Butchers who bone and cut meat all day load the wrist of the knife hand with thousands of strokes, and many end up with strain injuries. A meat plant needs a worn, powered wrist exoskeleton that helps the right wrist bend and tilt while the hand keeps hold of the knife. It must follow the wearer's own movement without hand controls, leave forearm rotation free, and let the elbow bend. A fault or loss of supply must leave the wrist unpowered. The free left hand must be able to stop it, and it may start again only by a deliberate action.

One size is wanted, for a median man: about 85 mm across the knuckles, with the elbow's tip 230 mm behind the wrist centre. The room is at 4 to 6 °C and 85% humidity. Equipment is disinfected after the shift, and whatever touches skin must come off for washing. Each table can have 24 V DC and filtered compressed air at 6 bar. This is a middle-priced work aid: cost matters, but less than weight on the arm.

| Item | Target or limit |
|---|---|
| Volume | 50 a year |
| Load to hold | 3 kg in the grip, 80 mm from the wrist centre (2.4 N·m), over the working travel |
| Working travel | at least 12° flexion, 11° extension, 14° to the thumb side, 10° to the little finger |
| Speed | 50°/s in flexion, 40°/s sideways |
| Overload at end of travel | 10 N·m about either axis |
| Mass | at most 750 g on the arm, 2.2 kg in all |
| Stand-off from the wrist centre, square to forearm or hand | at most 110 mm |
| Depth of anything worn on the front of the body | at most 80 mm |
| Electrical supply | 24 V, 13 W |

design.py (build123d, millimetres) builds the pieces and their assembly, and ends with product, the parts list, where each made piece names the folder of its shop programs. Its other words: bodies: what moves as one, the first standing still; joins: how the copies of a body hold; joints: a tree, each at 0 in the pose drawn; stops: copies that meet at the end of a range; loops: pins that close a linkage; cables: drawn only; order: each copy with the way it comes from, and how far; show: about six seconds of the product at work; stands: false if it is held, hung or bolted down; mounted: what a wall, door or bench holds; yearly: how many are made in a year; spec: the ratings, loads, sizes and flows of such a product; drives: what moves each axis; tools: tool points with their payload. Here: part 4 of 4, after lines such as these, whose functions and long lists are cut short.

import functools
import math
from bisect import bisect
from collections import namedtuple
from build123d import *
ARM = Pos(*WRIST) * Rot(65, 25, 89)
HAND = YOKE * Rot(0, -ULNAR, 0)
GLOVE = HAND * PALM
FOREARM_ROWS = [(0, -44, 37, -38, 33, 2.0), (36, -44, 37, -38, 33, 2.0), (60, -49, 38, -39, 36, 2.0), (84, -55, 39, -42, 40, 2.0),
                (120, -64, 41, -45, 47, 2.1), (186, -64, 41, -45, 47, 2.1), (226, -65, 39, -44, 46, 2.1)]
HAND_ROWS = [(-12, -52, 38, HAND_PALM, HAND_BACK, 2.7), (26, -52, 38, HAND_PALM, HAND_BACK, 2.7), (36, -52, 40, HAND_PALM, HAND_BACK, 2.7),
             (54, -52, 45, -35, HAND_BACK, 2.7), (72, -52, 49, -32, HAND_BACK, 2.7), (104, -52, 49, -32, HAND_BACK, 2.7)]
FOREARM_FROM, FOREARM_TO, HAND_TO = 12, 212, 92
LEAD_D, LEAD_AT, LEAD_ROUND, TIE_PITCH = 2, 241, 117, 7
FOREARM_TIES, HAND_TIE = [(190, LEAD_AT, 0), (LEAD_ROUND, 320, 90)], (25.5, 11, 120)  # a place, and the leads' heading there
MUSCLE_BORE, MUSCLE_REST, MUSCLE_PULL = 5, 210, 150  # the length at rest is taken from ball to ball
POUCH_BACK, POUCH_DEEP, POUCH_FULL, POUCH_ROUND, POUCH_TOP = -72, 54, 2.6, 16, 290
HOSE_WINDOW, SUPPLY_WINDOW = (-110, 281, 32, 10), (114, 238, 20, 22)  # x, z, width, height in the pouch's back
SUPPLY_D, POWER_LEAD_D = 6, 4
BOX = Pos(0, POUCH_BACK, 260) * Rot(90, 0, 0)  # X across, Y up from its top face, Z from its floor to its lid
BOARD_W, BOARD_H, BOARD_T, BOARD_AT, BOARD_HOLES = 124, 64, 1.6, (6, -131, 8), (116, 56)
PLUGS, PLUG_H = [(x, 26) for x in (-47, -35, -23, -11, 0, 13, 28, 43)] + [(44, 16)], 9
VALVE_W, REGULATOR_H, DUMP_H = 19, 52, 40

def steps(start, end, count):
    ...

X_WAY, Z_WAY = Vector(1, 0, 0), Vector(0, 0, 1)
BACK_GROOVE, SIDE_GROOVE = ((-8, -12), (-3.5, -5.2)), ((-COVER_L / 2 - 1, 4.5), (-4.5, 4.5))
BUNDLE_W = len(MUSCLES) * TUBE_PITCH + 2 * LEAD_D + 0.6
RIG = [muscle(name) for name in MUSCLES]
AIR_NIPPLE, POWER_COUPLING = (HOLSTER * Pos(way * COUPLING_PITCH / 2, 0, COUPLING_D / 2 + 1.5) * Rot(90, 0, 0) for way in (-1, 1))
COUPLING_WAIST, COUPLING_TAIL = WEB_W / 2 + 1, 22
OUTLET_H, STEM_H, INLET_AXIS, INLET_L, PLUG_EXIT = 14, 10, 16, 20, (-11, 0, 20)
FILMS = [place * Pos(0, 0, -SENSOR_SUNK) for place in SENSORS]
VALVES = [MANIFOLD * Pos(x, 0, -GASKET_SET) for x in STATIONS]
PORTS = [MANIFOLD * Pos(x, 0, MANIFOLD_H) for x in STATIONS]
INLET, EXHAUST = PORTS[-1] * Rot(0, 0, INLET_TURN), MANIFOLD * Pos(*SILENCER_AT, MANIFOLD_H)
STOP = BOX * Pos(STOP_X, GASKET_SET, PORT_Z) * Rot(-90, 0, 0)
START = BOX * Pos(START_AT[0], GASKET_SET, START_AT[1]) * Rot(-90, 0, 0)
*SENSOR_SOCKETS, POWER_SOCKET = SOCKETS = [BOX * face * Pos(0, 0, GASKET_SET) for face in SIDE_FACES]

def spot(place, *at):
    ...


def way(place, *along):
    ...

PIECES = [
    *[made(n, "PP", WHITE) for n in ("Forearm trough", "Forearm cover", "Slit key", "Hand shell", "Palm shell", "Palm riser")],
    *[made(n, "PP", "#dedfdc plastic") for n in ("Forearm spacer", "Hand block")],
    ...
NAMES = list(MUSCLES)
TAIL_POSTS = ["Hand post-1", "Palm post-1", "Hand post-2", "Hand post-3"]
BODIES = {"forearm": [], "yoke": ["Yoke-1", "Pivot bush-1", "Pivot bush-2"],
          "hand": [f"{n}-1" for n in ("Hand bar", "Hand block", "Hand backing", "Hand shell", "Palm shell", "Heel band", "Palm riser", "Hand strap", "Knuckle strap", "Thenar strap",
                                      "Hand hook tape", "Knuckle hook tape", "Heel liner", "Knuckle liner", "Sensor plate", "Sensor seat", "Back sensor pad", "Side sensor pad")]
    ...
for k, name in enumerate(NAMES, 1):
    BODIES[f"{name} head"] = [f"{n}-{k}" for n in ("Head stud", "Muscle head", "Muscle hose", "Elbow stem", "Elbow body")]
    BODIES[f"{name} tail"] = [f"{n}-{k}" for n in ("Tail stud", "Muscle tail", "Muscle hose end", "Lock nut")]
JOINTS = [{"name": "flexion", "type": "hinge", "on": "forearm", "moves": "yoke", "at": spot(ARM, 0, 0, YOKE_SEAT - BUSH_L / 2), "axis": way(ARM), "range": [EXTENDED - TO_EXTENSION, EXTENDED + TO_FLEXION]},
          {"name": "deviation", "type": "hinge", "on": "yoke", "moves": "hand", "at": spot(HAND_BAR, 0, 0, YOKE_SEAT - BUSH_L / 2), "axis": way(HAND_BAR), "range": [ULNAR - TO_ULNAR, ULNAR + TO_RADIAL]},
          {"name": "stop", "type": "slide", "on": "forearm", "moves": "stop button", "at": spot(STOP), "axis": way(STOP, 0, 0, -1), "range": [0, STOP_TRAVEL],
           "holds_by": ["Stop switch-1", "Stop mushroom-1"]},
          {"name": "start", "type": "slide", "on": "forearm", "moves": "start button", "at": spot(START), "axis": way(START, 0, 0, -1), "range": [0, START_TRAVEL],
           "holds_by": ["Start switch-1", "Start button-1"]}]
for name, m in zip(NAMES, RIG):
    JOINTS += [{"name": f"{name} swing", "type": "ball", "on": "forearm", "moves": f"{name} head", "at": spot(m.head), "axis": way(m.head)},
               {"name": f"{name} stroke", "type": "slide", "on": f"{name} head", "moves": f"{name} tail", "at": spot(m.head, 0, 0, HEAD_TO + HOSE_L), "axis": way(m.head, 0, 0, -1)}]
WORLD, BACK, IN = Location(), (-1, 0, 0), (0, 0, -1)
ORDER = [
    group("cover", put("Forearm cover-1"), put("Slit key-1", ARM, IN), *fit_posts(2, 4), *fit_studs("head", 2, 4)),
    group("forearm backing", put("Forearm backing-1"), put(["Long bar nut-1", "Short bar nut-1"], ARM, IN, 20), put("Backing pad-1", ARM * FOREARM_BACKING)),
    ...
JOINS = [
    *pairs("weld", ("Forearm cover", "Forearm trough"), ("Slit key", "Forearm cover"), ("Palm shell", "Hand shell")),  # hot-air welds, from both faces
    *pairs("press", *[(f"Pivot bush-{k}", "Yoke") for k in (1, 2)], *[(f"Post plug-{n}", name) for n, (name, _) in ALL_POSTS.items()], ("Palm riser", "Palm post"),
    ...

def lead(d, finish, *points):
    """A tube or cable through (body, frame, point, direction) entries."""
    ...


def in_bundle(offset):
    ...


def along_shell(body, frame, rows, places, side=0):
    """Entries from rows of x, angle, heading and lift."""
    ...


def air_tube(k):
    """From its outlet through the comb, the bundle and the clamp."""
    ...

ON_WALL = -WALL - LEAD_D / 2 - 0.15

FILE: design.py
IN_CUFF = [(210, LEAD_AT, 0), FOREARM_TIES[0], (130, LEAD_AT, 0), *[(LEAD_ROUND, angle, 90) for angle in steps(260, 428, 6)], (102, 85, 0),
           (86, 89, 0), (61, 94, 0), (37, 98, 3), (24, 111, 48), (FOREARM_FROM, 128, 25)]
TO_SENSORS, CORE_D, CORE_BARED = [[(30, 36, 92)], []], 0.7, 3


def sensor_lead(k, finish, groove):
    """Two cores in one sheath run from their own plug into the groove, and part there for the film's two pads."""
    side, (start, end) = (LEAD_D + 0.1) * (0.5 - k), map(Vector, groove)
    ahead = (end - start).normalized()
    fork, across = end - ahead * CORE_BARED, ahead.cross(Z_WAY) * (LEAD_D / 4)
    on_wall = lambda body, frame, rows, places: along_shell(body, frame, rows, [(*at, ON_WALL) for at in places], side)
    in_groove = lambda *points: [("hand", FILMS[k], tuple(at), tuple(ahead)) for at in points]
    sheath = lead(LEAD_D, finish, ("forearm", SENSOR_SOCKETS[k], PLUG_EXIT, BACK), ("forearm", WORLD, (-116 - 2 * k, -88 + 3 * k, 262), (0, 0, 1)),
                  *in_bundle(BUNDLE_W - 2.3 + side), *on_wall("forearm", ARM, FOREARM_ROWS, IN_CUFF),
                  ("forearm", ARM, (-4 + side, -27 - side, 25), (-1, 0.4, 0.3)), ("hand", GLOVE, (-7 - side, 33, -16), (0.1, 0.3, 1)),
                  *on_wall("hand", GLOVE, HAND_ROWS, [(4, -4, 180), (14, -4, 180), HAND_TIE, *TO_SENSORS[k]]), *in_groove(start, fork))
    return [sheath, *[lead(CORE_D, colour, *in_groove(fork + across * way, end + across * way)) for way, colour in ((1, "#c0281e plastic"), (-1, "black plastic"))]]


def supply_line(d, finish, lane, coupling_place, *in_pouch):
    """Out through the window in the pouch's back, under the belt at the left hip, and along it to the coupling."""
    x, z = SUPPLY_WINDOW[:2]
    return lead(d, finish, *in_pouch, ("forearm", WORLD, (x, POUCH_BACK + 1, z + lane), (0.3, 1, -0.2)), ("forearm", WORLD, (140, -28, 224 + lane), (0.6, 1, 0)),
                ("forearm", WORLD, (163, 22, 248 + lane), (0.1, 1, 0.8)), ("forearm", WORLD, (152, 74, 272 + lane), (-0.7, 0.8, 0.5)),
                ("forearm", coupling_place, (0, 0, -COUPLING_TAIL), (0, 0, 1)))


def box_wires(plug, cores, place, at, *via, shift=0, arrives=(0, -1)):
    """From a part in the box to its plug on the board: one cable of four cores, or a red and a black wire."""
    x, y, z = BOARD_AT[0] + PLUGS[plug][0] + shift, BOARD_AT[1] + PLUGS[plug][1], BOARD_AT[2] + BOARD_T
    return [lead(d, finish, ("forearm", place, (side, 0, at), IN), *[("forearm", BOX, p, ahead) for p, ahead in via],
                 ("forearm", BOX, (x + side - 9 * arrives[0], y - 9 * arrives[1] + side * arrives[0], z + PLUG_H + 10), (*arrives, 0)), ("forearm", BOX, (x + side, y, z + 1), IN))
            for d, finish, side in ([(3, "#505050 plastic", 0)] if cores == 4 else [(1.5, "#c0281e plastic", -1.2), (1.5, "black plastic", 1.2)])]


# Air: 6 bar from a portable compressor, by a self-sealing coupling on the air nipple and a 6 mm hose to the inlet -> dump valve -> supply gallery ->
#   regulators 1 to 4 -> 4 mm tubes -> extensor, flexor, ulnar and radial muscle. Dump valve and regulators vent through the exhaust gallery and the silencer.
# +24V: snap-in coupling, power plug and socket, 1 A, by J7 through fuse F1 and diode D1. +5V: converter U1, 0.1 A, for the controller A1 and both sensors.
# VALVES: +24V through the stop switch (J8) and relay K1; 0.45 A. It feeds the four regulators (J1 to J4, 2 W each, with set point
#   and pressure signal), the dump valve (J5, 2 W) and the start button's lamp (J9), which shows that the muscles are live.
#   Only the start button (J9) pulls K1 in, and K1 then holds itself. The stop switch, a lost supply, the watchdog or a sensor out of
#   its window drops it: the supply is shut off, all muscles vent, and they stay so until the start button is pressed again.
#   A1 reads VALVES back, and doesn't start on a stuck button or a welded contact.
# Sensors: back of the hand (orange lead) and second metacarpal (blue lead), each by its own plug and J6 to inputs A0 and A1.
#   With the hand on the pad, the button loads its film to half its range (2.5 V), so that it reads both ways; 45 N on the pad add 8 N.
#   A1 takes the muscles' own push off the reading, by the regulators' pressure signals, and vents a pair whose sensor doesn't answer it.
#   Comparator U2 drops K1 under 0.9 V (a slack or open strap, a cut lead) and over 4.1 V (a crushed lead), whatever A1 does.
CABLES = [*map(air_tube, range(4)), *sensor_lead(0, "#f07820 plastic", BACK_GROOVE), *sensor_lead(1, "#1c3f94 plastic", SIDE_GROOVE),
          supply_line(SUPPLY_D, "#1450c8 plastic", -4, AIR_NIPPLE, ("forearm", INLET, (INLET_L, 0, INLET_AXIS), (1, 0, 0)),
                      ("forearm", WORLD, (62, -113, 268), (1, 0, -0.1)), ("forearm", WORLD, (103, -102, 254), (0.5, 0.5, -0.9))),
          supply_line(POWER_LEAD_D, "black plastic", 4, POWER_COUPLING, ("forearm", POWER_SOCKET, PLUG_EXIT, BACK), ("forearm", WORLD, (117, -89, 222), (0.1, 0, 1))),
          *[wire for k, place in enumerate(VALVES[:-1]) for wire in box_wires(k, 4, place, -4 - REGULATOR_H)], *box_wires(4, 2, VALVES[-1], -4 - DUMP_H),
          *box_wires(5, 2, SENSOR_SOCKETS[0], -14, ((-50, -114, 31), (1, -0.1, 0.1)), ((-12, -113, 32), (1, 0.2, 0)), shift=-2.4, arrives=(1, 0)),
          *box_wires(5, 2, SENSOR_SOCKETS[1], -14, ((-64, -125, 22), (0.4, 0, 1)), ((-44, -124, 33), (1, 0, 0)), ((-6, -118, 33), (1, 0.4, 0)), shift=2.4, arrives=(1, 0)),
          *box_wires(6, 2, POWER_SOCKET, -14, ((60, -110, 31), (-1, 0.3, 0.2)), arrives=(-1, 0)), *box_wires(7, 2, STOP, -42),
          *box_wires(8, 4, START, -22, ((40, -70, 26), (0.1, -1, 0.3)))]

# At 6 bar a muscle pulls 150 N at 210 mm from ball to ball. Only its 155 mm of hose contract, by 20%, so the pull is spent at 179 mm.
# At a straight wrist the balls are 193 to 197 mm apart; less what shells and gimbal give, the extensor makes 3.2, the flexor 4.2, the ulnar
# muscle 3.4 and the radial 3.3 N m, of which a pivot's friction takes 0.3. Rated holds there.
# A muscle's pull fades toward its own stop, where the wearer does the rest; peak is the weaker muscle's, at the opposite one.
DRIVES = [{"joint": "flexion", "by": ["Muscle hose-1", "Muscle hose end-1"], "rated": 2.8, "peak": 4.5, "speed": 50},
          {"joint": "deviation", "by": ["Muscle hose-3", "Muscle hose end-3"], "rated": 2.8, "peak": 3.4, "speed": 40}]

product = {
    "name": "Air-muscle wrist exoskeleton for meat cutting",
    "yearly": 50,
    "pieces": {name: entry for piece in PIECES for name, entry in piece.items()},
    "bodies": BODIES,
    "joints": JOINTS,
    "loops": [{"between": [f"{name} tail", "hand"], "type": "ball", "at": spot(m.tail), "axis": way(m.tail)} for name, m in zip(NAMES, RIG)],
    "joins": JOINS,
    "order": ORDER,
    "drives": DRIVES,
    "cables": CABLES,
    "stops": [{"joint": joint["name"], "at": end, "between": [bar, "Yoke-1"]} for joint, bar in zip(JOINTS, ("Forearm bar-1", "Hand bar-1")) for end in joint["range"]],
    "tools": [{"on": "Hand shell-1", "at": spot(HAND, -80, -5, 0), "payload_kg": 3}],  # the mean load of boning, 2.4 N m, at the knife's grip
    "spec": {"grams": 1800,
             "volts": 24, "watts": 13,
             "loads": [{"joint": "flexion", "newton_metres": 10}, {"joint": "deviation", "newton_metres": 10}, {"in": "Manifold-1", "bar": 6},
                       *[{"on": name, "newtons": MUSCLE_PULL, "way": way(end), "at": spot(end)}
                         for k, m in enumerate(RIG) for name, end in ((f"Post-{k + 1}", m.head), (TAIL_POSTS[k], m.tail))]],
             "flows": [{"of": "air", "bar": 6, "in": spot(PORTS[-1], 0, 0, 1), "out": spot(port, 0, 0, 1), "bore": 2} for port in PORTS[:-1]]},
    "show": [{"move": {"flexion": 9, "deviation": 17}, "seconds": 0.9}, {"move": {"deviation": -7}, "seconds": 1},
             {"move": {"flexion": -3, "deviation": 4}, "seconds": 1}, {"move": {"flexion": 20, "deviation": 10}, "seconds": 1.2},
             {"move": {"flexion": -2, "deviation": -6}, "seconds": 1.1}, {"move": {"flexion": 0, "deviation": 0}, "seconds": 0.8}],
    "stands": False,
    "mounted": ["Forearm trough-1", "Long wing-1"],
}
